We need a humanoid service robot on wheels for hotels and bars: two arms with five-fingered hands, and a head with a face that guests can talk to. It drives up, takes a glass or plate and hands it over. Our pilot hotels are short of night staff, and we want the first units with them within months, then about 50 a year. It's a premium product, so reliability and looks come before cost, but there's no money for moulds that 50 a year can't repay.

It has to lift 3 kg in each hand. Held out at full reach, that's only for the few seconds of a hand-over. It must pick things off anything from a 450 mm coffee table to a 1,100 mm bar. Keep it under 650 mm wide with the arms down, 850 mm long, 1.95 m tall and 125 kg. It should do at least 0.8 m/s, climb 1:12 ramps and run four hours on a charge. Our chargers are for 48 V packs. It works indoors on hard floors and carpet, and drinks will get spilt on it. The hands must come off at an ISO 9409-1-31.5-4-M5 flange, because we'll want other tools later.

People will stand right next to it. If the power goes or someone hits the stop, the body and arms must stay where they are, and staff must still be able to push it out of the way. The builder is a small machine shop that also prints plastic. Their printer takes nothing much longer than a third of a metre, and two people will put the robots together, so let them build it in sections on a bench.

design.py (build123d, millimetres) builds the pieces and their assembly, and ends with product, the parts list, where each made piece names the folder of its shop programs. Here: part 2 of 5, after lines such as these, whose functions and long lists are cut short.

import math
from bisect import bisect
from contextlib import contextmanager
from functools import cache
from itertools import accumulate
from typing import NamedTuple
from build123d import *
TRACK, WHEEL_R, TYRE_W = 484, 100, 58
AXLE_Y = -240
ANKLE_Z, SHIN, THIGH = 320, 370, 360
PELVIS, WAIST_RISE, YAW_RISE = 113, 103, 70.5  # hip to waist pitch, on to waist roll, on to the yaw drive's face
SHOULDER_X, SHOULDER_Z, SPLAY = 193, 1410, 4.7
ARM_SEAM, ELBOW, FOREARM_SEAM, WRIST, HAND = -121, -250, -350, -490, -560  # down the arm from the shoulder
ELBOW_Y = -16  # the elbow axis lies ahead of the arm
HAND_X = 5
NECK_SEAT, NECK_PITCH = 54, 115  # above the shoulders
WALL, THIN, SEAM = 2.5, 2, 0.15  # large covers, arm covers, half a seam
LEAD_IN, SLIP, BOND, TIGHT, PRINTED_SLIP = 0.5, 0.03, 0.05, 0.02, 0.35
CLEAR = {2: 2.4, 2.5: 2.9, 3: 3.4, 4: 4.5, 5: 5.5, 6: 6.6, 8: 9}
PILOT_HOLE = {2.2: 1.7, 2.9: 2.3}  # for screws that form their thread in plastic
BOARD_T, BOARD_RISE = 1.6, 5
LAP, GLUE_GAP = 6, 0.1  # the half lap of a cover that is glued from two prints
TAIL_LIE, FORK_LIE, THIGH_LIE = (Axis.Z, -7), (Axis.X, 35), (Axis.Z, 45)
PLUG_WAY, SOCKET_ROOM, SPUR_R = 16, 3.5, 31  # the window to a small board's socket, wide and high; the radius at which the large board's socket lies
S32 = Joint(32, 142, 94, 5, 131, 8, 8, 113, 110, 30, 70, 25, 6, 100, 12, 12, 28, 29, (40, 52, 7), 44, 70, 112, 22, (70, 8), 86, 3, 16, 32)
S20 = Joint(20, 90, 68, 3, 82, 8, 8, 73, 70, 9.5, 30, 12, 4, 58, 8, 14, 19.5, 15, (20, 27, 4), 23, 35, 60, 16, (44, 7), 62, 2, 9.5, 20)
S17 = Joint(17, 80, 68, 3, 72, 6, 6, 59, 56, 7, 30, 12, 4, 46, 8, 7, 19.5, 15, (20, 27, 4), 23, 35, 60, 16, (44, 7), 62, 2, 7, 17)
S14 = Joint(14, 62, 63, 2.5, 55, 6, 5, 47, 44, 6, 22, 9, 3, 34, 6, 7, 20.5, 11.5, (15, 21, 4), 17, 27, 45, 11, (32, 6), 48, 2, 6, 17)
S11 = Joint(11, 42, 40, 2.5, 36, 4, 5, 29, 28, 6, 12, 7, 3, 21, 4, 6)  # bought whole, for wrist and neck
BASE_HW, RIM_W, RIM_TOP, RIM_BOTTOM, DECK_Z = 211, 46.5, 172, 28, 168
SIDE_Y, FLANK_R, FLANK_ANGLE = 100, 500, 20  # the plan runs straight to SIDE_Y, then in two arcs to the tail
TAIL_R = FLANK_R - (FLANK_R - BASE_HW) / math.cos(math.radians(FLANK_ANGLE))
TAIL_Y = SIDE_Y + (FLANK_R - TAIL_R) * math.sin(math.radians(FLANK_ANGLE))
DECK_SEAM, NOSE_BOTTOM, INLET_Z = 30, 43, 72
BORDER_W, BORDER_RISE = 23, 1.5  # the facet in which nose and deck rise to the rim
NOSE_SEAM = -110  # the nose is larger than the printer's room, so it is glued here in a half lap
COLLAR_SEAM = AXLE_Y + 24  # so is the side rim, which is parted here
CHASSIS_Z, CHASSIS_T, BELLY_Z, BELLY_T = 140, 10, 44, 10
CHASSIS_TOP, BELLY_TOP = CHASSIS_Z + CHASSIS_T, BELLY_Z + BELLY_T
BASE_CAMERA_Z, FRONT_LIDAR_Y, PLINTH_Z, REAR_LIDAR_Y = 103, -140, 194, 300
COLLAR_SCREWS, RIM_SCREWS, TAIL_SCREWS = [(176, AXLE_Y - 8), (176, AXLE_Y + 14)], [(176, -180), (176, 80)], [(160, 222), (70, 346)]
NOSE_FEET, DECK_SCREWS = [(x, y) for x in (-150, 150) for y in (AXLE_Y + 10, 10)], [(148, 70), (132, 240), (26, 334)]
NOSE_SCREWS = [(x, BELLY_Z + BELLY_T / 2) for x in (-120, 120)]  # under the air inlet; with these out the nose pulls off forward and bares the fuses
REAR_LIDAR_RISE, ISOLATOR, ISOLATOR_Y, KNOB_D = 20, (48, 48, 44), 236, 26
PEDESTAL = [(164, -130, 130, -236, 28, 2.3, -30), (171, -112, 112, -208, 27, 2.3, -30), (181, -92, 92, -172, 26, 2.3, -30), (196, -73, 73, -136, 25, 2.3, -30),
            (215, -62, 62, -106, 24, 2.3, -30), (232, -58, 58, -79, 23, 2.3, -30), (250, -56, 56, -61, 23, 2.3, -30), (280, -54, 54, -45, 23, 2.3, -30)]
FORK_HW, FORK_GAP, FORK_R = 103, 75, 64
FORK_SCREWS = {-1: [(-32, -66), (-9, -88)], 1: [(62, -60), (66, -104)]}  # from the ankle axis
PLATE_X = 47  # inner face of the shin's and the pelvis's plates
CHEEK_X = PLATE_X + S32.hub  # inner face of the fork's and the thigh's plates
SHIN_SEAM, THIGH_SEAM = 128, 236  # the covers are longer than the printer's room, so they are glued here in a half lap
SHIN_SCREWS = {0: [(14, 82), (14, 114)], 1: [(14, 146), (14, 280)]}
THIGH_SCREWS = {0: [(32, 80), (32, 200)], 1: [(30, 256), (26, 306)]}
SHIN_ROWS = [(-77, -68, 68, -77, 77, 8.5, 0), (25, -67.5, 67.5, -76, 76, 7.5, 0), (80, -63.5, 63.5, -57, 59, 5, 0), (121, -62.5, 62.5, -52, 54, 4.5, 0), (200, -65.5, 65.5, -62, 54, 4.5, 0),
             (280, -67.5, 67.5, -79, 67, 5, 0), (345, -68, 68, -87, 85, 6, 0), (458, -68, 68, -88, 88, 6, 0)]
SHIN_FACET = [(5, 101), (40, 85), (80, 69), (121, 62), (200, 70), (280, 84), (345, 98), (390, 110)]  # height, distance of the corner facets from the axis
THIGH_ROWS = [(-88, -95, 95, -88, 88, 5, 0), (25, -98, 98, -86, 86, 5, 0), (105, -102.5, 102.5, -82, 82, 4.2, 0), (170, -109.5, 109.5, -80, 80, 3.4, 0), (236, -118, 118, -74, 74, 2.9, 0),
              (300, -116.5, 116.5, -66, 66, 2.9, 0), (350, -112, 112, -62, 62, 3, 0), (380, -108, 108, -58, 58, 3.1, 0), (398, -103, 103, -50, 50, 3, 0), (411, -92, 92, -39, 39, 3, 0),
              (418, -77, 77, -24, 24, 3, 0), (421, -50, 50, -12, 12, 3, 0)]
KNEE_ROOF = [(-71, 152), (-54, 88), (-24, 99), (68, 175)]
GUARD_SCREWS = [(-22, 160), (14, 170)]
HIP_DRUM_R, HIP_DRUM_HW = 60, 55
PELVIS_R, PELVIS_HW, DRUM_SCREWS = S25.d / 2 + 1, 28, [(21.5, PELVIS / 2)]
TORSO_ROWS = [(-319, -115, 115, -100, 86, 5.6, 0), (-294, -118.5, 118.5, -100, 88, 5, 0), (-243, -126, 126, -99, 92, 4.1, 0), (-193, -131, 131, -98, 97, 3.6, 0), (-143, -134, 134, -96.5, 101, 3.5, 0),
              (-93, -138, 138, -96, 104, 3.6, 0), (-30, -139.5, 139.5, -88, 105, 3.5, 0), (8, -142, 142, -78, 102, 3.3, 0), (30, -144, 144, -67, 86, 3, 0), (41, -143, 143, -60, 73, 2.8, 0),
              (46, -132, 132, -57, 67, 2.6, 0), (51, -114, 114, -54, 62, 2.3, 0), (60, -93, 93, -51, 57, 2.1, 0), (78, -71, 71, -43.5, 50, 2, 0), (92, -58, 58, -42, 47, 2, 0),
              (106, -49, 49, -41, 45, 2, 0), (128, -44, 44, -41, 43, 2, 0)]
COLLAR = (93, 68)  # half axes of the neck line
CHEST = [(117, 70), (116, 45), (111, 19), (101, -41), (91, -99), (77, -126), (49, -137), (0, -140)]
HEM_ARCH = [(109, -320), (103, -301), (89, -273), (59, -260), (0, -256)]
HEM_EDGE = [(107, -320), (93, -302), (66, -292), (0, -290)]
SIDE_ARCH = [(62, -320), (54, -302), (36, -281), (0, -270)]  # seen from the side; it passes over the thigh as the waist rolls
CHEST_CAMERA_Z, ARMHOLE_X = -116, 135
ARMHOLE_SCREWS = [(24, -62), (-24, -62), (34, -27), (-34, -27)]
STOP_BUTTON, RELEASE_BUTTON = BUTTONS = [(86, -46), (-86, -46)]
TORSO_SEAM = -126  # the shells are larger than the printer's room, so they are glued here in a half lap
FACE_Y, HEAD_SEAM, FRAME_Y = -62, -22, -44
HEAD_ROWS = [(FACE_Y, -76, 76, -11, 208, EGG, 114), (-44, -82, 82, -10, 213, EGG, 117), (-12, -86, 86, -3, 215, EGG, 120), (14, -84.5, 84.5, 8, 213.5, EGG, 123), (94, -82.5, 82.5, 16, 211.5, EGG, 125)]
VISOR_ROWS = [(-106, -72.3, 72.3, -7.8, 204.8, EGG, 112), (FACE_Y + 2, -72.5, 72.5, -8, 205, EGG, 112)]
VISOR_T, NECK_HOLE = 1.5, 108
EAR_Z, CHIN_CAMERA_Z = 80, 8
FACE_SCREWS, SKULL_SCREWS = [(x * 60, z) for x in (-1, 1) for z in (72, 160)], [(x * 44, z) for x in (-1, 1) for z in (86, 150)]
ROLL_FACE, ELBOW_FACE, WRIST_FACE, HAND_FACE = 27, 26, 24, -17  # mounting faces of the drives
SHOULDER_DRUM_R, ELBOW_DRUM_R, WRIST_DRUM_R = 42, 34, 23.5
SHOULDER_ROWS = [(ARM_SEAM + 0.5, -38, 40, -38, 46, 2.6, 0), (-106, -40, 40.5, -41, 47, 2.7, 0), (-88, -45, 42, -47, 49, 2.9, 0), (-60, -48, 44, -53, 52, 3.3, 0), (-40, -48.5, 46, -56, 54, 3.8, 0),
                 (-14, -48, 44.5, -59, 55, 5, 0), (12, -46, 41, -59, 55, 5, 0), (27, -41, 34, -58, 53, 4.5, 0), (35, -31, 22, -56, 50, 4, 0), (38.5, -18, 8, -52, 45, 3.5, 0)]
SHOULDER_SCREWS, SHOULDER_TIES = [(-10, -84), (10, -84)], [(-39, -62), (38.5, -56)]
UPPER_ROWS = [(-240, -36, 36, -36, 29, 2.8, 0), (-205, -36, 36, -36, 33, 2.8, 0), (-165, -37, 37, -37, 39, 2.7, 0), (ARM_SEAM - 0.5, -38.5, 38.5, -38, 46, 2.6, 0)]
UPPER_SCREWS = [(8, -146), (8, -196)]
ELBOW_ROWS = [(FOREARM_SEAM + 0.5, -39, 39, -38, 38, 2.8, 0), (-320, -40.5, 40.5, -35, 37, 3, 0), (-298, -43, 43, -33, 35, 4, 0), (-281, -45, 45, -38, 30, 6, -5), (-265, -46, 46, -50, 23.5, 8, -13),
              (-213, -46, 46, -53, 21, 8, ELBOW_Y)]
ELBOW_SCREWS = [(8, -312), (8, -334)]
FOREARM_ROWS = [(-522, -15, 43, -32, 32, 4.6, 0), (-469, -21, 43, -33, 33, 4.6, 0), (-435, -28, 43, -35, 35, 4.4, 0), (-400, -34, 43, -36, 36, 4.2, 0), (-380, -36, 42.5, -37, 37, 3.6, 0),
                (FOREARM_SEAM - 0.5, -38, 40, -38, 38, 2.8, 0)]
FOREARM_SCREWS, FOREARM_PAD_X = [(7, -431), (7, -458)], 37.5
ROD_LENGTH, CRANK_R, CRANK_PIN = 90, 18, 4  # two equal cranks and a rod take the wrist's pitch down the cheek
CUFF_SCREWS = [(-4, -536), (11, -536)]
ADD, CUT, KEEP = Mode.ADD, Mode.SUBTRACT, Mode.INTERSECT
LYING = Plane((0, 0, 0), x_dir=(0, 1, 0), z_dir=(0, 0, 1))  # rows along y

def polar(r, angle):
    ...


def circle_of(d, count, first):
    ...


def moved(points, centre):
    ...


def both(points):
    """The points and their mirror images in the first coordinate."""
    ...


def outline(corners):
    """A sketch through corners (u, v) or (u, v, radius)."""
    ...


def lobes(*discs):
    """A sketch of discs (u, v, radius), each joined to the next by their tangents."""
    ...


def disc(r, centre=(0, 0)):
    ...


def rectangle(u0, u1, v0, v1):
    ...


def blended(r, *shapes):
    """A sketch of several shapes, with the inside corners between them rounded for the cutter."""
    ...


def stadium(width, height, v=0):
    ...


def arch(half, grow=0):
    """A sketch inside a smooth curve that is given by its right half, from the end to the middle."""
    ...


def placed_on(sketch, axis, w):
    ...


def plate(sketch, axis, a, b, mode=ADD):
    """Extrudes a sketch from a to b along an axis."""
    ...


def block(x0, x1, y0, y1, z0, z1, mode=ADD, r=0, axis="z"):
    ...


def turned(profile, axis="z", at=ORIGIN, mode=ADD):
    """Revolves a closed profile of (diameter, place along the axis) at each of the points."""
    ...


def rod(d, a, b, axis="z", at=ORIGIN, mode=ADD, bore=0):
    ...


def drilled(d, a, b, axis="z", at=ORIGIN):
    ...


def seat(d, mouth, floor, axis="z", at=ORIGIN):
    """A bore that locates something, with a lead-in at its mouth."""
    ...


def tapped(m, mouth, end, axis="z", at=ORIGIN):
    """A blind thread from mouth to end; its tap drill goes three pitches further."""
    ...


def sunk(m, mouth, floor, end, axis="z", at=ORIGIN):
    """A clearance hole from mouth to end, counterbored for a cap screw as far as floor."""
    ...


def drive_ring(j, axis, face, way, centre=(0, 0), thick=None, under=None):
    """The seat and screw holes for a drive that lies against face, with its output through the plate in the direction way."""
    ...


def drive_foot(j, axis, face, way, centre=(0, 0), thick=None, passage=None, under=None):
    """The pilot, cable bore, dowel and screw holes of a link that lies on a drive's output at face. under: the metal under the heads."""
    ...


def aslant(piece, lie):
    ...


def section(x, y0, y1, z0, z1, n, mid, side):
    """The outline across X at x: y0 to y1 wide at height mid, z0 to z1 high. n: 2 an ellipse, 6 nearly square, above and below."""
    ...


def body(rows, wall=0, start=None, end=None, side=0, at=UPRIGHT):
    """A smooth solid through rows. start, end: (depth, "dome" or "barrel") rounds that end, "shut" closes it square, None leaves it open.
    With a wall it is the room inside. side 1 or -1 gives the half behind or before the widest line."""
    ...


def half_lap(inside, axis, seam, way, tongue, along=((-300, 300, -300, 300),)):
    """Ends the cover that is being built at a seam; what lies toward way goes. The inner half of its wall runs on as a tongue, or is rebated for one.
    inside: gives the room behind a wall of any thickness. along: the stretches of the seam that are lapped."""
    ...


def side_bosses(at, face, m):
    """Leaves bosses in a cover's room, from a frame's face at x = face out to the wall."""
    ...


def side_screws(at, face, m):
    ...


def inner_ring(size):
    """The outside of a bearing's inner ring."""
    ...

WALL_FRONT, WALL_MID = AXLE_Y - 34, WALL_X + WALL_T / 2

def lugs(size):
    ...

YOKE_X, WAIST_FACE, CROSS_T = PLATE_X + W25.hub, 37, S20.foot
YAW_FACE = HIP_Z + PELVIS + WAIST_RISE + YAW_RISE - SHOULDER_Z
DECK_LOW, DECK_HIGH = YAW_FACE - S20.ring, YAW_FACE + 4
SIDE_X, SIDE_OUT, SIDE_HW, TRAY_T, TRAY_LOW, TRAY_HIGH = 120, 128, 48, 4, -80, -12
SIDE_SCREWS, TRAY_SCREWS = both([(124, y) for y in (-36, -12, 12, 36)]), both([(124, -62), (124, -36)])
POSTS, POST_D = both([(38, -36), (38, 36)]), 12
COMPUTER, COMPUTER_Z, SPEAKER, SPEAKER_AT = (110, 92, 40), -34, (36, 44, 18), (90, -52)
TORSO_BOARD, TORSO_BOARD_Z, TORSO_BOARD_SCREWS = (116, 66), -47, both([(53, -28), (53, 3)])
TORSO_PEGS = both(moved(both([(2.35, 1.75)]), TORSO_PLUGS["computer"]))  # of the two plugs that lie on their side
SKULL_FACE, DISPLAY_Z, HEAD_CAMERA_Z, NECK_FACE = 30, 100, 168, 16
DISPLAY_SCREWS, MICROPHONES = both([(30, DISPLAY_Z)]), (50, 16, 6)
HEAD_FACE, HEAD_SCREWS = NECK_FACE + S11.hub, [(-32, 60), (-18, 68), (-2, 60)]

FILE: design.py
@cache
def make_waist_cross():
    """From the roll drive's output to the yaw drive's output."""
    face, top, r = WAIST_FACE + S20.hub, YAW_RISE - S20.hub, S20.flange / 2
    with BuildPart() as part:
        plate(outline([(-r, -r, r - 0.1), (r, -r, r - 0.1), (r, top), (-r, top)]), "y", face, face + CROSS_T)
        plate(outline([(-r, -r, r - 0.1), (r, -r, r - 0.1), (r, face), (-r, face)]), "z", top - CROSS_T, top)
        drive_foot(S20, "y", face, 1, passage=S20.bore + 8)
        drive_foot(S20, "z", top, -1, passage=S20.bore + 8)
        block(-6, 6, 0, face + CROSS_T, top - CROSS_T - 3, top, CUT)  # cable way
    return part.part


@cache
def make_torso_deck():
    with BuildPart() as part:
        block(-SIDE_OUT, SIDE_OUT, -SIDE_HW, SIDE_HW, DECK_LOW, DECK_HIGH, ADD, 3)
        drilled(S20.d + 1, YAW_FACE, DECK_HIGH)
        drive_ring(S20, "z", YAW_FACE, -1)
        drilled(CLEAR[4], DECK_LOW, DECK_HIGH, "z", SIDE_SCREWS)
        sunk(4, DECK_LOW, DECK_LOW + 4, DECK_HIGH, "z", POSTS)
        for s in (1, -1):
            block(s * 58, s * 104, -24, 24, DECK_LOW, DECK_HIGH, CUT, 10)
    return part.part


@cache
def make_torso_side():
    with BuildPart() as part:
        plate(outline([(-SIDE_HW, DECK_HIGH), (SIDE_HW, DECK_HIGH), (SIDE_HW, -22, 20), (38, 41, 36), (-38, 41, 36), (-SIDE_HW, -22, 20)]), "x", SIDE_X, SIDE_OUT)
        drive_ring(S17, "x", SIDE_X, 1, thick=SIDE_OUT - SIDE_X)
        drilled(3, SIDE_X, SIDE_OUT, "x", ARMHOLE_SCREWS)
        tapped(4, DECK_HIGH, DECK_HIGH + 9, "z", SIDE_SCREWS[:4])
        for s in (1, -1):
            tapped(3, s * SIDE_HW, s * (SIDE_HW - 7), "y", TRAY_SCREWS[:2])
    return part.part


@cache
def make_tray():
    """The same plate braces the frame in front, under the torso board and the speakers, and behind, under the computer."""
    with BuildPart() as part:
        half = [(SIDE_OUT, TRAY_LOW, 4), (SIDE_OUT, TRAY_SCREWS[1][1] + 8, 4), (SIDE_OUT - 40, TRAY_HIGH, 4)]
        plate(outline(half + [(-x, z, r) for x, z, r in half[::-1]]), "z", 0, TRAY_T)
        drilled(CLEAR[3], 0, TRAY_T, "z", TRAY_SCREWS)
        drilled(3, 0, TRAY_T, "z", moved(lugs(COMPUTER), (0, COMPUTER_Z + 14)) + moved(TORSO_BOARD_SCREWS, (0, TORSO_BOARD_Z)) + both(moved(lugs(SPEAKER), SPEAKER_AT)))
    return part.part


@cache
def make_torso_board():
    with BuildPart() as part:
        block(-TORSO_BOARD[0] / 2, TORSO_BOARD[0] / 2, -TORSO_BOARD[1] / 2, TORSO_BOARD[1] / 2, 0, BOARD_T)
        drilled(3.2, 0, BOARD_T, "z", TORSO_BOARD_SCREWS)
        drilled(3, 0, BOARD_T, "z", TORSO_PEGS)
    return part.part


@cache
def make_neck_post():
    with BuildPart() as part:
        rod(POST_D, DECK_HIGH, NECK_SEAT)
        tapped(4, DECK_HIGH, DECK_HIGH + 9)
        tapped(4, NECK_SEAT, NECK_SEAT - 9)
    return part.part


@cache
def make_neck_plate():
    with BuildPart() as part:
        block(-44, 44, -42, 42, NECK_SEAT, NECK_SEAT + S11.ring, ADD, 7)
        drive_ring(S11, "z", NECK_SEAT, 1)
        drilled(CLEAR[4], NECK_SEAT, NECK_SEAT + S11.ring, "z", POSTS)
    return part.part


def ring_outline(j, centre, foot_v, u0, u1):
    """A drive's ring at centre, on a stem from u0 to u1 that ends at foot_v."""
    return blended(7, rectangle(u0, u1, *sorted((foot_v, centre[1]))), disc(j.d / 2 + (j is S11), centre))


@cache
def make_neck_bracket():
    low = NECK_SEAT + S11.hub
    with BuildPart() as part:
        plate(outline([(-15, -15, 14.9), (NECK_FACE, -15), (NECK_FACE, 15), (-15, 15, 14.9)]), "z", low, low + S11.foot)
        plate(ring_outline(S11, (0, NECK_PITCH), low, -15, 15), "x", NECK_FACE, NECK_FACE + S11.ring)
        drive_foot(S11, "z", low, 1, under=S11.foot)
        drive_ring(S11, "x", NECK_FACE, 1, (0, NECK_PITCH))
    return part.part


@cache
def make_head_bracket():
    """Carries the head frame on the neck's pitch actuator."""
    with BuildPart() as part:
        plate(outline([(-16, -16, 15.9), (16, -16, 15.9), (16, 12, 20), (4, 74, 4), (FRAME_Y + 5, 74, 4), (FRAME_Y + 5, 54, 4), (-16, 36, 20)]), "x", HEAD_FACE, HEAD_FACE + S11.foot)
        drive_foot(S11, "x", HEAD_FACE, 1)
        drilled(CLEAR[3], HEAD_FACE, HEAD_FACE + S11.foot, "x", HEAD_SCREWS)
    return part.part


@cache
def make_head_frame():
    with BuildPart() as part:
        plate(outline([(-30, 54), (30, 54), (65, 66), (65, 164), (50, 186), (-50, 186), (-65, 164), (-65, 66)]), "y", FRAME_Y, FRAME_Y + 4)
        block(-30, HEAD_FACE, FRAME_Y, 6, 54, 60)
        plate(outline([(FRAME_Y, 54), (6, 54), (6, 66), (FRAME_Y + 4, 92), (FRAME_Y, 92)]), "x", HEAD_FACE - 12, HEAD_FACE)
        rod(9, FRAME_Y, SKULL_FACE, "y", SKULL_SCREWS)
        rod(8, FRAME_Y - 4, FRAME_Y + 6, "y", both([(48, HEAD_CAMERA_Z)]))
        rod(8, FRAME_Y, FRAME_Y + 9, "y", moved(lugs(MICROPHONES), (0, 134)))
        block(-45.3, 45.3, FRAME_Y - 5, FRAME_Y + 7, HEAD_CAMERA_Z - 13, HEAD_CAMERA_Z + 13, CUT)
        drilled(PILOT_HOLE[2.9], FRAME_Y - 4, FRAME_Y + 9, "y", both([(48, HEAD_CAMERA_Z)]) + moved(lugs(MICROPHONES), (0, 134)))
        drilled(PILOT_HOLE[2.9], SKULL_FACE - 12, SKULL_FACE, "y", SKULL_SCREWS)
        drilled(CLEAR[3], FRAME_Y, FRAME_Y + 4, "y", FACE_SCREWS + DISPLAY_SCREWS)
        drilled(14, FRAME_Y, FRAME_Y + 4, "y", [(0, 76)])
        drilled(PILOT_HOLE[2.9], HEAD_FACE - 12, HEAD_FACE, "x", HEAD_SCREWS)
    return part.part


# ================================================================ frame of the arm
UPPER_LINK_Y, UPPER_FOOT, UPPER_WEB_X, FORE_WEB_X = 38, 12, ELBOW_FACE + S14.ring, 33
SLEEVE_D, SLEEVE_BORE, SLEEVE_TOP = S14.d + 6, S14.d + 1, -52
WRIST_PLATE_X, HAND_LINK_Y = WRIST_FACE + S11.hub, HAND_FACE - S11.hub
WRIST_BEARING, HAND_SCREWS = (30, 41, 5), circle_of(31.5, 4, 45)  # ISO 9409-1-31.5-4-M5
CLAMP_R, CLAMP_T, CLAMP_SCREWS = 26.5, 1.5, [polar(23.5, angle) for angle in (-108, -54, 0, 54, 108)]
CRANK_HUB, CRANK_SEAT, CRANK_H, CRANK_SLOT, ROD_T = 27, 4, 8.5, (2.9, 6.1), 3
SHOULDER_FOOT, UPPER_SOCKET_Z = 21, ARM_SEAM + S14.ring - S14.board_z - 1.7


@cache
def make_shoulder_bracket():
    """The black neck between torso and shoulder, with the ring of the roll drive."""
    face, end, back, r = SIDE_X + S17.hub - SHOULDER_X, -S17.d / 2 - 1, ROLL_FACE + S17.ring, 29
    with BuildPart() as part:
        rod(2 * r - 0.2, face, end - 6, "x")
        plate(outline([(-r, -r, r - 0.1), (ROLL_FACE, -r), (ROLL_FACE, r), (-r, r, r - 0.1)]), "x", end - 6, end)
        plate(blended(12, disc(S17.d / 2), rectangle(end - 6, 0, -r, r)), "y", ROLL_FACE, back)
        drive_foot(S17, "x", face, 1, thick=end - face, under=SHOULDER_FOOT)
        plate(lobes((face + 12, 0, 3.5), (end, 0, 3.5)), "y", -r, 0, CUT)  # cable way
        drive_ring(S17, "y", ROLL_FACE, 1)
    return part.part


@cache
def make_upper_link():
    """A closed sleeve round the upper arm's drive, on a thick foot at the roll drive's output."""
    face, seat_z, hw = ROLL_FACE + S17.hub, ARM_SEAM + S14.ring, 22
    back = face + UPPER_FOOT
    with BuildPart() as part:
        plate(blended(9, disc(SLEEVE_D / 2), rectangle(-hw, hw, 0, UPPER_LINK_Y)), "z", ARM_SEAM, SLEEVE_TOP)
        plate(blended(20, disc(29), rectangle(-hw, hw, SLEEVE_TOP - 14, 0)), "y", face, back)
        drilled(SLEEVE_BORE, seat_z, SLEEVE_TOP)
        drive_foot(S17, "y", face, 1, thick=UPPER_FOOT, under=7)
        drive_ring(S14, "z", seat_z, -1)
        drilled(2.5, SLEEVE_BORE / 2 - 4, UPPER_LINK_Y, "y", SHOULDER_SCREWS)
        plate(lobes((0, 0, 3.5), (0, UPPER_SOCKET_Z, 3.5)), "y", back - 4, back, CUT)  # cable way
        plate(stadium(PLUG_WAY, 11, UPPER_SOCKET_Z + 2), "y", SLEEVE_BORE / 2 - 4, back, CUT)
    return part.part


@cache
def make_elbow_bracket():
    """Its web runs down onto the ring and follows the elbow's drive."""
    face, inner, hw = ARM_SEAM + S14.ring - S14.hub, 18, 16
    with BuildPart() as part:
        plate(blended(7, disc(22), rectangle(0, UPPER_WEB_X, -hw, hw)), "z", face - S14.foot, face)
        plate(blended(7, disc(S14.d / 2, (ELBOW_Y, ELBOW)), outline([(-hw, face), (-hw, ELBOW), (hw - 3, ELBOW), (hw, ELBOW + 10), (hw, face)])), "x", ELBOW_FACE, UPPER_WEB_X)
        plate(rectangle(-hw, hw, ELBOW + 16, face) - disc(S14.d / 2 + 0.5, (ELBOW_Y, ELBOW)), "x", inner + 0.5, ELBOW_FACE)
        drive_foot(S14, "z", face, -1, under=S14.foot)
        drive_ring(S14, "x", ELBOW_FACE, 1, (ELBOW_Y, ELBOW))
        drilled(2.5, inner, UPPER_WEB_X, "x", both(UPPER_SCREWS))
    return part.part


@cache
def make_forearm_link():
    face, seat_z, step, inner, hw = ELBOW_FACE + S14.hub, FOREARM_SEAM + S11.ring, ELBOW - 47, 21.5, 17
    with BuildPart() as part:
        plate(blended(7, lobes((ELBOW_Y, ELBOW, 22), (-2, step + 17, 15)), rectangle(-hw, 13, step, step + 17)), "x", face, face + S14.foot)
        plate(outline([(-hw, FOREARM_SEAM), (hw, FOREARM_SEAM), (hw, step - 6), (13, step), (13, step + 10), (0, step + 10), (-hw, step + 8)]), "x", inner, FORE_WEB_X)
        plate(Rot(0, 0, -90) * ring_outline(S11, (0, 0), FORE_WEB_X, -hw, hw), "z", FOREARM_SEAM, seat_z)
        drive_foot(S14, "x", face, 1, (ELBOW_Y, ELBOW))
        drive_ring(S11, "z", seat_z, -1)
        drilled(2.5, inner, FORE_WEB_X, "x", both(ELBOW_SCREWS))
    return part.part


@cache
def make_wrist_link():
    face, motor = FOREARM_SEAM + S11.ring - S11.hub, WRIST + ROD_LENGTH
    with BuildPart() as part:
        plate(outline([(-16, -16, 15.9), (WRIST_FACE, -16), (WRIST_FACE, 16), (-16, 16, 15.9)]), "z", face - S11.foot, face)
        plate(outline([(-16, face), (-16, face - 10, 10), (-23, motor + 16, 20), (-CLAMP_R, WRIST + 20, 20), (-CLAMP_R, WRIST - CLAMP_R, CLAMP_R - 0.1),
                       (CLAMP_R, WRIST - CLAMP_R, CLAMP_R - 0.1), (CLAMP_R, WRIST + 20, 20), (23, motor + 16, 20), (16, face - 10, 10), (16, face)]),
              "x", WRIST_FACE, WRIST_PLATE_X)
        drive_foot(S11, "z", face, -1, under=S11.foot)
        block(WRIST_PLATE_X, FOREARM_PAD_X, -12, 12, FOREARM_SCREWS[1][1] - 5, FOREARM_SCREWS[0][1] + 5, ADD, 4, "x")  # for the covers, beside the rod
        drive_ring(S11, "x", WRIST_FACE, 1, (0, motor), S11.hub)
        drilled(S11.d + 2, WRIST_PLATE_X - 0.5, WRIST_PLATE_X, "x", [(0, motor)])  # frees the crank
        seat(WRIST_BEARING[1] + TIGHT, WRIST_PLATE_X, WRIST_PLATE_X - WRIST_BEARING[2], "x", [(0, WRIST)])
        drilled(2, WRIST_FACE, WRIST_PLATE_X, "x", moved(CLAMP_SCREWS, (0, WRIST)))
        drilled(WRIST_BEARING[1] - 3, WRIST_FACE, WRIST_PLATE_X, "x", [(0, WRIST)])
        tapped(2.5, FOREARM_PAD_X, FOREARM_PAD_X - 6, "x", both(FOREARM_SCREWS))
    return part.part


@cache
def make_wrist_yoke():
    """The black drum of the wrist, about the wrist's centre: a sleeve for the roll actuator, on the pitch axis's stub."""
    shoulder = WRIST_PLATE_X - WRIST_BEARING[2]
    with BuildPart() as part:
        plate(blended(7, disc(WRIST_DRUM_R), rectangle(0, WRIST_DRUM_R, -16.6, 16.6)), "y", HAND_FACE - S11.ring, HAND_FACE + S11.length)
        turned([(0, 22), (33, 22), (33, shoulder), (WRIST_BEARING[0] - TIGHT, shoulder), (WRIST_BEARING[0] - TIGHT, WRIST_PLATE_X), (0, WRIST_PLATE_X)], "x")
        drilled(S11.d + 0.4, HAND_FACE, HAND_FACE + S11.length, "y")
        drive_ring(S11, "y", HAND_FACE, -1)
        tapped(S11.out_bolt, WRIST_PLATE_X, WRIST_PLATE_X - 5.5, "x", S11.out_holes)
    return part.part


@cache
def make_crank():
    """Its fork takes the rod on a pressed pin. At the wrist its collar clamps the bearing's inner ring."""
    arm, collar = lobes((-11.3, 0, 4.3), (-CRANK_R, 0, 4.3)), inner_ring(WRIST_BEARING) / 2 - 0.3
    with BuildPart() as part:
        plate(disc(collar), "z", 0, 0.5)
        plate(lobes((0, 0, collar), (-CRANK_R, 0, 4.3)), "z", 0.5, CRANK_SLOT[0])
        rod(CRANK_HUB, 0.5, CRANK_SEAT)
        plate(arm, "z", 0.5, CRANK_H)
        rod(4 * CRANK_R, *CRANK_SLOT, mode=CUT, bore=CRANK_HUB)
        seat(S11.pilot, 0, 2.5)
        drilled(CLEAR[S11.out_bolt], 0, CRANK_SEAT, "z", S11.out_holes)
        drilled(CRANK_PIN - TIGHT, 0, CRANK_H, "z", [(-CRANK_R, 0)])
    return part.part


@cache
def make_wrist_rod():
    """Its bar is set aside, to pass the cranks' hubs."""
    eyes = [(0, 0), (0, ROD_LENGTH)]
    with BuildPart() as part:
        plate(blended(2, lobes((-2.5, 3, 3), (-2.5, ROD_LENGTH - 3, 3)), *(disc(4, eye) for eye in eyes)), "z", 0, ROD_T)
        drilled(CRANK_PIN + SLIP, 0, ROD_T, "z", eyes)
    return part.part


@cache
def make_bearing_clamp():
    """Holds the wrist bearing's outer ring in its seat; it is open where the crank swings."""
    with BuildPart() as part:
        rod(2 * CLAMP_R, 0, CLAMP_T, bore=WRIST_BEARING[1] - 4)
        plate(outline([(0, 0), polar(60, 121), polar(60, -121)]), "z", 0, CLAMP_T, CUT)
        drilled(CLEAR[2], 0, CLAMP_T, "z", CLAMP_SCREWS)
    return part.part


def hand_link_outline(grow):
    return blended(12, lobes((0, WRIST, 15 + grow), (1.5, WRIST - 28, 10.5 + grow), (HAND_X, WRIST - 50, 12 + grow)))


@cache
def make_hand_link():
    front = HAND_LINK_Y - S11.foot
    with BuildPart() as part:
        plate(hand_link_outline(0), "y", front, HAND_LINK_Y)
        block(HAND_X - 12, HAND_X + 12, front, HAND_LINK_Y, HAND, WRIST - 50)
        plate(blended(7, disc(19.5, (HAND_X, 0)), rectangle(HAND_X - 12, HAND_X + 12, front, 0)), "z", HAND, HAND + 6)
        drive_foot(S11, "y", HAND_LINK_Y, -1, (0, WRIST))
        seat(20, HAND, HAND + 3, "z", [(HAND_X, 0)])
        drilled(9, HAND, HAND + 6, "z", [(HAND_X, 0)])
        drilled(5, HAND, HAND + 6, "z", moved(HAND_SCREWS, (HAND_X, 0)))  # threads for other tools; the hand's thinner screws pass through them
        seat(5, HAND, HAND + 6, "z", [(HAND_X, -31.5 / 2)])  # for a tool's locating pin
        drilled(CLEAR[2.5], front, HAND_LINK_Y, "y", CUFF_SCREWS)
    return part.part


# ================================================================ covers of the base
def base_plan(inward, front):
    """The right half of the base's plan, so far inside the rim, from y = front to the tail."""
    with BuildSketch() as sketch:
        with BuildLine():
            side = Line((BASE_HW - inward, front), (BASE_HW - inward, SIDE_Y))
            flank = CenterArc((BASE_HW - FLANK_R, SIDE_Y), FLANK_R - inward, 0, FLANK_ANGLE)
            tail = CenterArc((0, TAIL_Y), TAIL_R - inward, FLANK_ANGLE, 90 - FLANK_ANGLE)
            Polyline(tail @ 1, (0, front), side @ 0)
        make_face()
    return sketch.sketch


def rim_section(bottom):
    inner, bevel = BASE_HW - RIM_W, BASE_HW - 30
    return outline([(BASE_HW, bottom), (BASE_HW, RIM_TOP, 5), (bevel, RIM_TOP), (inner, DECK_Z + BORDER_RISE), (inner, DECK_Z - 8), (inner + WALL, DECK_Z - 8), (inner + WALL, DECK_Z - 2),
                    (bevel, RIM_TOP - WALL), (BASE_HW - WALL, RIM_TOP - WALL, 2.5), (BASE_HW - WALL, bottom)])


def deck_bosses(at, top):
    """Bosses from a cover down to the chassis plate, for screws from below."""
    rod(8, CHASSIS_TOP, top, "z", at)
    drilled(PILOT_HOLE[2.9], CHASSIS_TOP, CHASSIS_TOP + 11, "z", at)


def camera_bay(face, way, z):
    """A depth camera's window recess, aperture and screw holes; the window's seat is at y = face, and it looks toward way."""
    plate(stadium(104.4, 30.4, z), "y", face, face + way * 30, CUT)
    plate(stadium(84, 20, z), "y", face, face - way * 8, CUT)
    drilled(PILOT_HOLE[2.9], face - way * 8, face - way * 0.9, "y", both([(48, z)]))


@cache
def make_axle_collar():
    """The silver rim round the axle."""
    with BuildPart() as part:
        plate(rim_section(RIM_BOTTOM), "y", AXLE_Y, COLLAR_SEAM)
        revolve(placed_on(rim_section(WHEEL_R), "y", AXLE_Y), Axis((0, AXLE_Y, WHEEL_R), (1, 0, 0)), 180)
        drilled(30, BASE_HW - 5, BASE_HW + 1, "x", [(AXLE_Y, WHEEL_R)])
        deck_bosses(COLLAR_SCREWS, RIM_TOP - 3)
    return part.part


@cache
def make_side_rim():
    """The silver rim from the axle collar back to where it starts to curve. It is parted from the tail rim there"""
    with BuildPart() as part:
        plate(rim_section(RIM_BOTTOM), "y", COLLAR_SEAM, SIDE_Y)
        deck_bosses(RIM_SCREWS, RIM_TOP - 3)
    return part.part


REAR_FACE = round(TAIL_Y + TAIL_R - 11)


@cache
def make_tail_rim():
    with BuildPart() as part:
        profile = placed_on(rim_section(RIM_BOTTOM), "y", SIDE_Y)
        flank = Axis((BASE_HW - FLANK_R, SIDE_Y, 0), (0, 0, 1))
        revolve(profile, flank, FLANK_ANGLE)
        revolve(profile.rotate(flank, FLANK_ANGLE), Axis((0, TAIL_Y, 0), (0, 0, 1)), 90 - FLANK_ANGLE)
        with BuildPart():
            plate(stadium(112, 38, BASE_CAMERA_Z), "y", REAR_FACE - 8, REAR_FACE + 20)
            plate(base_plan(1, AXLE_Y), "z", 0, RIM_TOP, KEEP)
        camera_bay(REAR_FACE, 1, BASE_CAMERA_Z)
        deck_bosses(TAIL_SCREWS, RIM_TOP - 3)
        block(-5, SEAM, SIDE_Y, 500, 0, 200, CUT)
    return aslant(part.part, TAIL_LIE)


def fork_body(inward):
    """The outside of the ankle fork about the ankle axis, or a surface so far inside it."""
    foot, hw = DECK_Z - 8 - ANKLE_Z - 2 * max(inward, 0), FORK_HW - inward
    with BuildPart() as part:
        side = outline([(-FORK_R, FORK_R, FORK_R - 0.1), (-FORK_R, -72, 22), (16, -142, 14), (16, -180), (146, -180), (146, -150, 30), (36, FORK_R, FORK_R - 10)])
        plate(Sketch([Face(side.wire().offset_2d(-inward))]) if inward else side, "x", -hw, hw)
        fillet([e for f in part.faces().filter_by(Axis.X) for e in f.edges() if e.center().Z > -175], 11 - inward)
        block(-200, 200, -100, 200, -200, foot, CUT)
        for s in (1, -1):
            plate(outline([(s * (hw + 1), -70), (s * (hw - 9), -136), (s * (hw - 9), -200), (s * (hw + 1), -200)]), "y", -100, 200, CUT)
    return part.part


def fork_gap(grow):
    with BuildPart() as part:
        r, lip, hw = 80 + grow, -68 - grow, FORK_GAP + min(grow, 1.6)
        rod(2 * r, 0.01 - hw, hw - 0.01, "x")
        block(-hw, hw, -130, 210, -r - 0.5, 130, KEEP, 12 + grow, "y")
        block(-hw, hw, -120, 0, lip, 130, ADD, 12 + grow, "y")
        block(-hw, hw, 0, 200, -30 - grow, 130, ADD, 12 + grow, "y")
    return part.part


@cache
def fork_shell(side):
    face = CHEEK_X + S32.foot
    with BuildPart() as room:
        add(fork_body(WALL))
        add(fork_gap(WALL), mode=CUT)
        for s in (1, -1):
            side_bosses(FORK_SCREWS[side], s * face, 3)
    with BuildPart() as part:
        add(fork_body(0))
        add([fork_gap(0), room.part], mode=CUT)
        drilled(S32.flange + 3, -CHEEK_X, CHEEK_X, "x")
        seam = [(0, 300), (0, -104), (22, -126), (22, -300)]
        plate(outline([*moved(seam, (side * SEAM, 0)), (-side * 300, -300), (-side * 300, 300)]), "x", -200, 200, CUT)
        for s in (1, -1):
            side_screws(FORK_SCREWS[side], s * face, 3)
    return part.part


@cache
def make_fork_front_cover():
    return aslant(fork_shell(-1), FORK_LIE)


@cache
def make_fork_back_cover():
    with BuildPart() as part:
        add(fork_shell(1))
        block(-200, SEAM, -100, 200, -200, 100, CUT)
    return part.part


NOSE_FACE, NOSE_LAP_X = AXLE_Y - (DECK_Z - WHEEL_R) + 4, 56


def nose_body(inward):
    hw, r = BASE_HW - RIM_W - 2 * SEAM - inward, DECK_Z - WHEEL_R - inward
    with BuildPart() as part:
        with BuildSketch() as side:
            with Locations((AXLE_Y, WHEEL_R)):
                Circle(r)
            add(outline([(AXLE_Y, WHEEL_R), (DECK_SEAM + inward, WHEEL_R), (DECK_SEAM + inward, WHEEL_R + r), (AXLE_Y, WHEEL_R + r)]))
        plate(side.sketch, "x", -hw, hw)
        add(body(PEDESTAL, inward))
        back = FRONT_LIDAR_Y + 32
        loft([placed_on(outline([(-w + inward, y + inward, 8), (w - inward, y + inward, 8), (w - inward, back), (-w + inward, back)]), "z", z - inward)
              for w, y, z in ((47, AXLE_Y - 30, 150), (44, AXLE_Y - 26, 162), (30, FRONT_LIDAR_Y - 30, PLINTH_Z))], ruled=True)
        block(-43 - inward, 43 + inward, FRONT_LIDAR_Y - 38, FRONT_LIDAR_Y + 26 + inward, PLINTH_Z + 0.5 - inward, 260, CUT, 16)
    return part.part


def nose_border():
    edge = BASE_HW - RIM_W - 2 * SEAM
    with BuildPart() as part:
        for s in (1, -1):
            facet = outline([(s * (edge - 2 * BORDER_W), DECK_Z - BORDER_RISE), (s * edge, DECK_Z + BORDER_RISE), (s * edge, DECK_Z - BORDER_RISE)])
            plate(facet, "y", AXLE_Y, DECK_SEAM)
            revolve(placed_on(facet, "y", AXLE_Y), Axis((0, AXLE_Y, WHEEL_R), (1, 0, 0)), 160)
        block(-200, 200, NOSE_FACE - 20, AXLE_Y, INLET_Z + 6.5, INLET_Z + 8.5, CUT)  # the air inlet runs on as a seam
    return part.part


@cache
def nose_shell():
    """The black front of the base, with the pedestal under the ankle and the lidar's plinth."""
    with BuildPart() as room:
        add(nose_body(WALL))
        block(-200, 200, AXLE_Y - 36, 100, 0, CHASSIS_Z - 2)
        block(-200, 200, AXLE_Y - 20, 100, CHASSIS_Z - 3, CHASSIS_TOP + 1)
        plate(stadium(128, 48, BASE_CAMERA_Z), "y", NOSE_FACE - 10, NOSE_FACE + 8, CUT)
        rod(10, NOSE_FACE, WALL_FRONT, "y", NOSE_SCREWS, CUT)
    with BuildPart() as part:
        add([nose_body(0), nose_border()])
        add([room.part, Pos(0, 0, ANKLE_Z) * fork_body(-0.6)], mode=CUT)
        block(-200, 200, NOSE_FACE - 20, 100, 0, NOSE_BOTTOM, CUT)
        block(-60, 60, -80, 40, 248, 290, CUT)
        loft([placed_on(stadium(w, h, BASE_CAMERA_Z), "y", y) for w, h, y in ((106, 32, NOSE_FACE - 1), (124, 48, NOSE_FACE - 5))], ruled=True, mode=CUT)
        camera_bay(NOSE_FACE, -1, BASE_CAMERA_Z)
        plate(arch([(142, INLET_Z + 6), (80, INLET_Z + 1), (0, INLET_Z - 1)]) - arch([(142.5, INLET_Z + 9), (80, INLET_Z + 4), (0, INLET_Z + 2)]), "y", NOSE_FACE - 20, AXLE_Y - 50, CUT)  # air inlet
        for s in (1, -1):
            plate(lobes((s * 111, -9, 4.5), (s * 104, 6, 4.5)), "z", CHASSIS_TOP + 10, 200, CUT)  # air outlets
        drilled(41, PLINTH_Z - 5, PLINTH_Z + 1, "z", [(0, FRONT_LIDAR_Y)])
        rod(7, PLINTH_Z - 10, PLINTH_Z - 1, "z", both([(20, FRONT_LIDAR_Y + 17)]))
        drilled(PILOT_HOLE[2.9], PLINTH_Z - 10, PLINTH_Z - 1.5, "z", both([(20, FRONT_LIDAR_Y + 17)]))
        rod(8, CHASSIS_TOP, DECK_Z - 1, "z", NOSE_FEET)
        sunk(3, NOSE_FACE, WALL_FRONT - 3, WALL_FRONT, "y", NOSE_SCREWS)
    return part.part


@cache
def make_nose():
    with BuildPart() as part:
        add(nose_shell())
        half_lap(nose_body, "y", NOSE_SEAM, 1, False, [(s * (NOSE_LAP_X - GLUE_GAP), s * 200, CHASSIS_Z, 200) for s in (1, -1)])
    return part.part


@cache
def make_pedestal():
    """The rear of the nose, which runs back round the ankle's fork."""
    with BuildPart() as part:
        add(nose_shell())
        half_lap(nose_body, "y", NOSE_SEAM, -1, True, [(s * NOSE_LAP_X, s * 200, CHASSIS_Z, 200) for s in (1, -1)])
        under = DECK_Z - WALL - PRINTED_SLIP
        tab = outline([(DECK_SEAM - 8, DECK_Z - 1), (DECK_SEAM - 8, under - WALL), (DECK_SEAM + 8, under - WALL), (DECK_SEAM + 8, under - 1), (DECK_SEAM + 5, under), (DECK_SEAM - 1, under),
                       (DECK_SEAM - 1, DECK_Z - 1)])
        for s in (1, -1):
            plate(tab, "x", s * 115, s * 143)  # slides under the deck
    return part.part


@cache
def make_deck():
    with BuildPart() as part:
        plate(base_plan(RIM_W + 2 * SEAM, DECK_SEAM + 2 * SEAM), "z", DECK_Z - 8, DECK_Z + BORDER_RISE)
        loft([placed_on(base_plan(RIM_W + 2 * SEAM + (1 - k) * BORDER_W, DECK_SEAM), "z", DECK_Z + k * BORDER_RISE) for k in (0, 2)], ruled=True, mode=CUT)
        plate(base_plan(RIM_W + 3, DECK_SEAM), "z", DECK_Z - 8, DECK_Z - WALL, CUT)
        block(-5, SEAM, 0, 500, 0, 200, CUT)
        block(-5, FORK_HW - 8, 0, 147, 0, 200, CUT)
        drilled(7, 0, 200, "z", [(0, REAR_LIDAR_Y), (20, REAR_LIDAR_Y + 17)])  # the lidar's lead and post
        drilled(KNOB_D + 2, 0, 200, "z", [(0, ISOLATOR_Y)])
        deck_bosses(DECK_SCREWS, DECK_Z - 1)
    return part.part


CAP_SCREWS = circle_of(96, 3, 90)


@cache
def make_wheel_cap():
    with BuildPart() as part:
        turned([(0, 8), (100, 7.5), (138, 5.5), (148, 2), (148, 0), (143, 0), (136, 3), (100, 5), (0, 5.5)])
        rod(10, 0, 6, "z", CAP_SCREWS)
        sunk(3, 9, 3, 0, "z", CAP_SCREWS)
    return part.part


@cache
def make_window():
    with BuildPart() as part:
        plate(stadium(104, 30), "z", 0, 2)
    return part.part

# ================================================================ covers of the leg
def shin_body(wall, side):
    with BuildPart() as part:
        add(body(SHIN_ROWS, wall, (77, "barrel"), (88, "barrel"), side))
        if side < 0:
            with BuildSketch() as facet:
                with BuildLine():
                    curve = Spline([(d - wall, z) for z, d in SHIN_FACET])
                    Polyline(curve @ 1, (150, SHIN_FACET[-1][0]), (150, SHIN_FACET[0][0]), curve @ 0)
                make_face()
            corner = Solid.extrude(placed_on(facet.sketch, "y", -60).face(), (0, 120, 0))
            add([Rot(0, 0, -45) * corner, Rot(0, 0, -135) * corner], mode=CUT)
    return part.part


@cache
def make_shin_cover(side, upper):
    face, screws = PLATE_X + S32.ring, [(side * y, z) for y, z in SHIN_SCREWS[upper]]
    with BuildPart() as room:
        add(shin_body(WALL, side))
        for s in (1, -1):
            side_bosses(screws, s * face, 3)
    with BuildPart() as part:
        add(shin_body(0, side))
        add(room.part, mode=CUT)
        half_lap(lambda wall: shin_body(wall, side), "z", SHIN_SEAM, -1 if upper else 1, not upper)
        drilled(S32.flange + 3, -80, 80, "x", [(0, SHIN * upper)])
        for s in (1, -1):
            side_screws(screws, s * face, 3)
    return part.part


def thigh_body(wall, side):
    return body(THIGH_ROWS, wall, (88, "barrel"), "shut", side)


def hip_gap(grow):
    hw = HIP_DRUM_HW + 1.5 + grow
    with BuildPart() as part:
        block(-hw, hw, -120, 120, THIGH - 47 - grow, THIGH + 120, ADD, 13 + grow, "y")
        rod(2 * (HIP_DRUM_R + 2.5 + grow), 0.1 - hw, hw - 0.1, "x", [(0, THIGH)])
        loft([placed_on(outline([(-w, z, r), (w, z, r), (w, THIGH + 110), (-w, THIGH + 110)]), "y", y + grow)
              for w, z, r, y in ((hw - 3, THIGH - 44 - grow, 13, -46), (hw + 17, THIGH - 70 - grow, 38, -76))], ruled=True)
    return part.part


@cache
def make_thigh_cover(side, upper):
    face, screws = CHEEK_X + S32.foot, [(side * y, z) for y, z in THIGH_SCREWS[upper]]
    with BuildPart() as room:
        add(thigh_body(WALL, side))
        if upper:
            add(hip_gap(WALL), mode=CUT)
        else:
            plate(outline([(-100, -100), (-100, 155), (-60, 155), (-45, 115), (-20, 118), (66, 194), (100, 194), (100, -100)]), "x", -CHEEK_X + 0.4, CHEEK_X - 0.4, CUT)
        for s in (1, -1):
            side_bosses(screws, s * face, 3)
    with BuildPart() as part:
        add(thigh_body(0, side))
        add(room.part, mode=CUT)
        half_lap(lambda wall: thigh_body(wall, side), "z", THIGH_SEAM, -1 if upper else 1, upper)
        if upper:
            add(hip_gap(0), mode=CUT)
            drilled(S32.flange - 15, -CHEEK_X + 8, CHEEK_X - 8, "x", [(0, THIGH)])
        else:
            top = 148 if side < 0 else 188
            block(-FORK_GAP, FORK_GAP, -100, 100, -100, top - 27, CUT)
            knee = [(FORK_GAP, top - 27), (68, top - 12), (42, top - 3), (0, top)]
            plate(arch(knee), "y", -100, 100, CUT)
            if side < 0:
                loft([placed_on(arch(knee, grow), "y", y) for grow, y in ((-1, -75.5), (7, -83.5))], ruled=True, mode=CUT)  # the arch's bevel
            block(-FORK_GAP, FORK_GAP, -72.5, 69.5, 0, top + 9, CUT)
            drilled(S32.flange + 3, -CHEEK_X, CHEEK_X, "x")
        for s in (1, -1):
            side_screws(screws, s * face, 3)
    return part.part if upper else aslant(part.part, THIGH_LIE)


@cache
def make_knee_guard():
    """The black roof over the knee; it lies clear of the folded shin."""
    hw = FORK_GAP - 0.5
    with BuildPart() as part:
        roof = [KNEE_ROOF[0], (*KNEE_ROOF[1], 16), (*KNEE_ROOF[2], 30), KNEE_ROOF[3]]
        plate(outline([*roof, (KNEE_ROOF[3][0], 180), (-34, 180)]), "x", -hw, hw)
        plate(outline([(-69.2, 155), (-52.2, 91.3, 13.5), (-25.3, 101.2, 27.5), (69, 179), (69, 190), (-69.2, 190)]), "x", WALL - hw, hw - WALL, CUT)
        for s in (1, -1):
            rod(8, s * (hw - 10), s * CHEEK_X, "x", GUARD_SCREWS)
            drilled(PILOT_HOLE[2.9], s * (hw - 10), s * CHEEK_X, "x", GUARD_SCREWS)
    return part.part


@cache
def make_hip_drum():
    """One half of the black drum round the hip drive; the other is the same piece turned about z. Its neck rises between the pelvis plates."""
    neck, inner = PELVIS_HW + THIN, PLATE_X - PRINTED_SLIP
    with BuildPart() as part:
        rod(2 * HIP_DRUM_R, -HIP_DRUM_HW, HIP_DRUM_HW, "x", bore=2 * (HIP_DRUM_R - THIN))
        block(-60, 60, -1, PELVIS_HW + 1.5, 0, 80, CUT)
        block(-inner, inner, PELVIS_HW - 0.5, neck, 50, 66)
        for s in (1, -1):
            block(s * (PLATE_X - 10), s * PLATE_X, DRUM_SCREWS[0][0] - 4, neck - 1, PELVIS / 2 - 3.7, PELVIS / 2 + 3.7)
            drilled(PILOT_HOLE[2.9], s * (PLATE_X - 10), s * PLATE_X, "x", DRUM_SCREWS)
        drilled(2 * PELVIS_R + 1, -60, 60, "x", [(0, PELVIS)])
        block(-60, 60, -70, SEAM, -70, 80, CUT)
    return part.part


# ================================================================ covers of the torso
@cache
def torso_body(wall, side):
    return body(TORSO_ROWS, wall, side=side)


def neck_line(grow, mode):
    with BuildSketch() as sketch:
        with Locations((0, 2)):
            Ellipse(COLLAR[0] + grow, COLLAR[1] + grow)
    plate(sketch.sketch, "z", 5, 140, mode)


def armhole(grow):
    return lobes((0, -64, 34 + grow), (0, -6, 41 + grow))


def torso_room(side):
    with BuildPart() as room:
        add(torso_body(WALL, side))
        for s in (1, -1):
            plate(armhole(4), "x", s * (ARMHOLE_X - WALL), s * 160, CUT)
            side_bosses([(y, z) for y, z in ARMHOLE_SCREWS if y * side > 0], s * SIDE_OUT, 3)
    return room.part


def side_openings(side):
    plate(arch(SIDE_ARCH), "x", -160, 160, CUT)
    for s in (1, -1):
        plate(armhole(0), "x", s * ARMHOLE_X, s * 160, CUT)
        drilled(64, s * SIDE_OUT, s * 160, "x")
        drilled(CLEAR[3], s * SIDE_OUT, s * 160, "x", [(y, z) for y, z in ARMHOLE_SCREWS if y * side > 0])


CHEST_FACE, CHEST_LAP_X = -89, 104
CHEST_LAPS = [(s * CHEST_LAP_X, s * 150, -120, 10) for s in (1, -1)]


@cache
def front_shell():
    with BuildPart() as room:
        add(torso_room(-1))
        plate(arch(CHEST, 14), "y", -110, -88, CUT)
    with BuildPart() as part:
        add(torso_body(0, -1))
        add(room.part, mode=CUT)
        plate(arch(CHEST), "y", -120, 10, CUT)
        block(-116, 116, -120, 10, 69, 140, CUT)
        loft([placed_on(arch(CHEST, grow), "y", y) for grow, y in ((-1, -90.5), (17, -98))], ruled=True, mode=CUT)
        plate(arch(HEM_ARCH), "y", -120, 10, CUT)
        side_openings(-1)
    return part.part


@cache
def make_torso_front():
    with BuildPart() as part:
        add(front_shell())
        half_lap(lambda wall: torso_body(wall, -1), "z", TORSO_SEAM, 1, True, CHEST_LAPS)
    return part.part


@cache
def make_chest_wing():
    with BuildPart() as part:
        add(front_shell())
        half_lap(lambda wall: torso_body(wall, -1), "z", TORSO_SEAM, -1, False, [(CHEST_LAP_X - GLUE_GAP, 150, -120, 10)])
        block(0, 150, -120, 10, -330, 100, KEEP)
    return part.part


@cache
def make_chest_panel():
    with BuildPart() as room:
        add(torso_body(WALL + 1, -1))
        plate(stadium(116, 44, CHEST_CAMERA_Z), "y", -110, CHEST_FACE + 8, CUT)
    with BuildPart() as part:
        add(torso_body(0, -1))
        plate(arch(CHEST, -0.1), "y", -120, 10, KEEP)
        add(room.part, mode=CUT)
        neck_line(0, CUT)
        loft([placed_on(stadium(w, h, CHEST_CAMERA_Z), "y", y) for w, h, y in ((103, 29, CHEST_FACE - 2), (114, 42, CHEST_FACE - 8))], ruled=True, mode=CUT)
        camera_bay(CHEST_FACE, -1, CHEST_CAMERA_Z)
    return part.part


HEM_CAMERA = (0, -92, -289)


@cache
def make_hem_trim():
    with BuildPart() as part:
        add(torso_body(1, -1))
        plate(arch(HEM_ARCH, -0.1), "y", -120, 10, KEEP)
        add(torso_body(4.5, -1), mode=CUT)
        plate(arch(HEM_EDGE), "y", -120, 10, CUT)
        plate(arch(SIDE_ARCH), "x", -160, 160, CUT)
        loft([placed_on(stadium(w, h, HEM_CAMERA[1]), "z", HEM_CAMERA[2] + z) for w, h, z in ((30, 15.5, 6), (30, 15.5, 0), (18, 14, -3.5))], ruled=True)
        drilled(12.1, -295, -270, "z", [HEM_CAMERA[:2]])
    return part.part


BACK_FACE, BACK_CAMERA_Z = 88, -136


@cache
def back_shell():
    with BuildPart() as room:
        add(torso_room(1))
        rod(45, BACK_FACE - 3, 120, "y", BUTTONS, CUT)
        rod(20, BACK_FACE + 4, 120, "y", [(0, BACK_CAMERA_Z)], CUT)
    with BuildPart() as part:
        add(torso_body(0, 1))
        add(room.part, mode=CUT)
        neck_line(0, CUT)
        plate(arch(HEM_EDGE), "y", -10, 120, CUT)
        side_openings(1)
        drilled(40, BACK_FACE, 120, "y", BUTTONS)
        drilled(16.2, BACK_FACE - 5, BACK_FACE, "y", BUTTONS)
        drilled(12.1, BACK_FACE, 120, "y", [(0, BACK_CAMERA_Z)])
        for z in range(COMPUTER_Z - 36, COMPUTER_Z + 40, 12):
            plate(stadium(96, 4, z), "y", 80, 120, CUT)  # the computer's air
    return part.part


@cache
def make_torso_back(upper):
    with BuildPart() as part:
        add(back_shell())
        half_lap(lambda wall: torso_body(wall, 1), "z", TORSO_SEAM, -1 if upper else 1, not upper)
    return part.part


@cache
def make_armhole():
    with BuildPart() as part:
        plate(armhole(-0.3), "x", 0, 3)
        drilled(61, 0, 3, "x")
        drilled(CLEAR[3], 0, 3, "x", ARMHOLE_SCREWS)
    return part.part


@cache
def neck_body(wall, side):
    with BuildPart() as part:
        add(torso_body(wall, side))
        neck_line(-0.1, KEEP)
    return part.part


@cache
def make_neck_cover(side):
    with BuildPart() as part:
        add(neck_body(0, side))
        add(torso_body(WALL, side), mode=CUT)
    return part.part


# ================================================================ covers of the head
@cache
def head_body(wall):
    return body(HEAD_ROWS, wall, end=(66, "dome"), at=LYING)


@cache
def visor_body(wall):
    return body(VISOR_ROWS, wall, start=(44, "dome"), at=LYING)


def visor_outline(grow):
    _, x0, x1, z0, z1, n, mid = VISOR_ROWS[-1]
    return Face(LYING * section(0, x0 - grow, x1 + grow, z0 - grow, z1 + grow, n, mid, 0))


def ear(grow):
    return lobes((6, EAR_Z - 18, 17 + grow), (6, EAR_Z + 16, 20 + grow))


@cache
def make_visor():
    with BuildPart() as part:
        add(visor_body(0))
        add(visor_body(VISOR_T), mode=CUT)
        drilled(12.5, -120, FACE_Y, "y", [(0, CHIN_CAMERA_Z)])
    return part.part


@cache
def make_face_ring():
    with BuildPart() as room:
        add(head_body(WALL))
        block(-100, 100, FACE_Y - 10, FACE_Y + 4.5, -30, 230, CUT)
        rod(9, FACE_Y, FRAME_Y, "y", FACE_SCREWS, CUT)
    with BuildPart() as part:
        add(head_body(0))
        block(-100, 100, HEAD_SEAM - SEAM, 120, -30, 230, CUT)
        add(room.part, mode=CUT)
        extrude(Pos(0, FACE_Y - 1, 0) * visor_outline(0.3), 3.1, dir=(0, 1, 0), mode=CUT)
        plate(outline([(-22, 18), (22, 18), (53, 62), (53, 178), (24, 196), (-24, 196), (-53, 178), (-53, 62)]), "y", FACE_Y, FACE_Y + 6, CUT)
        rod(15, FACE_Y - 9, FACE_Y + 3, "y", [(0, CHIN_CAMERA_Z)])
        drilled(12.1, FACE_Y - 9, FACE_Y - 3, "y", [(0, CHIN_CAMERA_Z)])
        drilled(6, FACE_Y - 9, FACE_Y + 10, "y", [(0, CHIN_CAMERA_Z)])
        drilled(NECK_HOLE, -30, 40, "z", [(0, 4)])
        drilled(PILOT_HOLE[2.9], FRAME_Y - 10, FRAME_Y, "y", FACE_SCREWS)
    return part.part


@cache
def make_skull():
    with BuildPart() as room:
        add(head_body(WALL))
        rod(10, SKULL_FACE, 120, "y", SKULL_SCREWS, CUT)
        rod(20, 80, 120, "y", [(0, 150)], CUT)
    with BuildPart() as part:
        add(head_body(0))
        block(-100, 100, -120, HEAD_SEAM + SEAM, -30, 230, CUT)
        add(room.part, mode=CUT)
        drilled(NECK_HOLE, -30, 52, "z", [(0, 4)])
        for s in (1, -1):
            plate(ear(0), "x", s * 56, s * 100, CUT)
        sunk(3, 120, SKULL_FACE + 3, SKULL_FACE, "y", SKULL_SCREWS)
        drilled(12.1, 70, 120, "y", [(0, 150)])
        for z in (92, 102, 112, 122):
            plate(stadium(50, 3, z), "y", 70, 120, CUT)  # air slots
    return part.part


@cache
def make_ear():
    with BuildPart() as part:
        add(head_body(0))
        plate(ear(-0.1), "x", 56, 100, KEEP)
        add(head_body(WALL + 1), mode=CUT)
    return part.part


# ================================================================ covers of the arm
SHOULDER_FRONT = ROLL_FACE - S17.length - THIN


@cache
def make_shoulder_cover(side):
    with BuildPart() as room:
        add(body(SHOULDER_ROWS, THIN, end="shut", side=side))
        rod(7.5, 0 if side > 0 else -SEAM, side * 70, "y", SHOULDER_TIES, CUT)
        if side > 0:
            rod(8, UPPER_LINK_Y, 70, "y", SHOULDER_SCREWS, CUT)
    with BuildPart() as part:
        add(body(SHOULDER_ROWS, 0, end="shut", side=side))
        add(room.part, mode=CUT)
        drilled(2 * SHOULDER_DRUM_R + 3, SHOULDER_FRONT - 4, ROLL_FACE + S17.hub + 0.5, "y")
        block(-60, 60, -32, ROLL_FACE + S17.hub + 0.5, -37, 60, CUT, 12, "x")
        block(-60, 60, SHOULDER_FRONT - 1, 0, -14, 60, CUT)
        if side > 0:
            sunk(2.5, 70, UPPER_LINK_Y + THIN, UPPER_LINK_Y, "y", SHOULDER_SCREWS)
            sunk(2.5, 70, 4, 0, "y", SHOULDER_TIES)
        else:
            drilled(PILOT_HOLE[2.2], -9, 0, "y", SHOULDER_TIES)
    return part.part


def drum(j, r, front, edge):
    """A black cup that covers a drive and serves as its cap."""
    with BuildPart() as part:
        rod(2 * r, -j.length - THIN, front)
        fillet(part.edges().sort_by(Axis.Z)[0], edge)
        drilled(j.d + 0.6, -j.length, front)
        drilled(j.bore + 5, -j.length - THIN, -j.length)
        drilled(CLEAR[j.bolt], -j.length - THIN, -j.length, "z", j.rear_holes)
    return part.part


@cache
def make_shoulder_drum():
    with BuildPart() as part:
        add(drum(S17, SHOULDER_DRUM_R, -0.5, 2))
        block(-60, -25, -30, 30, -S17.length + 6, 10, CUT, 5, "x")
    return part.part


@cache
def make_elbow_drum():
    with BuildPart() as part:
        add(drum(S14, ELBOW_DRUM_R, S14.ring, 2))
        rod(80, -S14.length - THIN, -ELBOW_FACE - UPPER_WEB_X, mode=CUT, bore=65)
        rod(80, -ELBOW_FACE - 0.4, -ELBOW_FACE + 0.4, mode=CUT, bore=2 * ELBOW_DRUM_R - 1.2)  # the seam round its middle
        block(-7, 40, 0, 40, -8, 10, CUT)
        block(-PLUG_WAY / 2, PLUG_WAY / 2, 0, 40, S14.board_z - 2, S14.board_z + 5, CUT)  # bares the socket
    return part.part


@cache
def make_upper_arm_cover(side):
    screws = [(side * y, z) for y, z in UPPER_SCREWS]
    with BuildPart() as room:
        add(body(UPPER_ROWS, THIN, side=side))
        side_bosses(screws, UPPER_WEB_X, 2.5)
    with BuildPart() as part:
        add(body(UPPER_ROWS, 0, side=side))
        add(room.part, mode=CUT)
        drilled(2 * ELBOW_DRUM_R + 1, -50, 50, "x", [(ELBOW_Y, ELBOW)])
        for s in (1, -1):
            drilled(77, s * (UPPER_WEB_X + 0.2), s * 50, "x", [(ELBOW_Y, ELBOW)])
            block(s * (UPPER_WEB_X + 0.2), s * 50, 0, 50, -260, -236, CUT)
            block(s * (UPPER_WEB_X + 0.2), s * 50, -50, 0, -260, ELBOW + 38.5, CUT)
        side_screws(screws, UPPER_WEB_X, 2.5)
    return part.part


def elbow_gap(grow):
    with BuildPart() as part:
        with BuildSketch() as side:
            with Locations((ELBOW_Y, ELBOW)):
                Circle(ELBOW_DRUM_R + 2 + grow)
            add(outline([(-70, ELBOW - 90 - grow), (ELBOW_Y - 4, ELBOW - 36 - grow), (ELBOW_Y, ELBOW - 8 - grow), (60, ELBOW - 8 - grow), (60, -190), (-70, -190)]))
        plate(side.sketch, "x", -UPPER_WEB_X - 0.8, UPPER_WEB_X + 0.8)
    return part.part


@cache
def make_elbow_cover(side):
    screws = [(side * y, z) for y, z in ELBOW_SCREWS]
    with BuildPart() as room:
        add(body(ELBOW_ROWS, THIN, end=(37, "barrel"), side=side))
        add(elbow_gap(THIN), mode=CUT)
        side_bosses(screws, FORE_WEB_X, 2.5)
    with BuildPart() as part:
        add(body(ELBOW_ROWS, 0, end=(37, "barrel"), side=side))
        add([room.part, elbow_gap(0)], mode=CUT)
        drilled(66.5, ELBOW_FACE - S14.length - THIN - 1, 0, "x", [(ELBOW_Y, ELBOW)])
        side_screws(screws, FORE_WEB_X, 2.5)
    return part.part


@cache
def make_forearm_cover(side):
    screws = [(side * y, z) for y, z in FOREARM_SCREWS]
    with BuildPart() as room:
        add(body(FOREARM_ROWS, THIN, start=(32, "barrel"), side=side))
        side_bosses(screws, FOREARM_PAD_X, 2.5)
    with BuildPart() as part:
        add(body(FOREARM_ROWS, 0, start=(32, "barrel"), side=side))
        add(room.part, mode=CUT)
        plate(outline([(-40, -466), (-16, -465), (2, -461, 20), (WRIST_FACE + 0.5, -468, 14), (WRIST_FACE + 0.5, -540), (-40, -540)]), "y", -50, 50, CUT)
        side_screws(screws, FOREARM_PAD_X, 2.5)
    return part.part
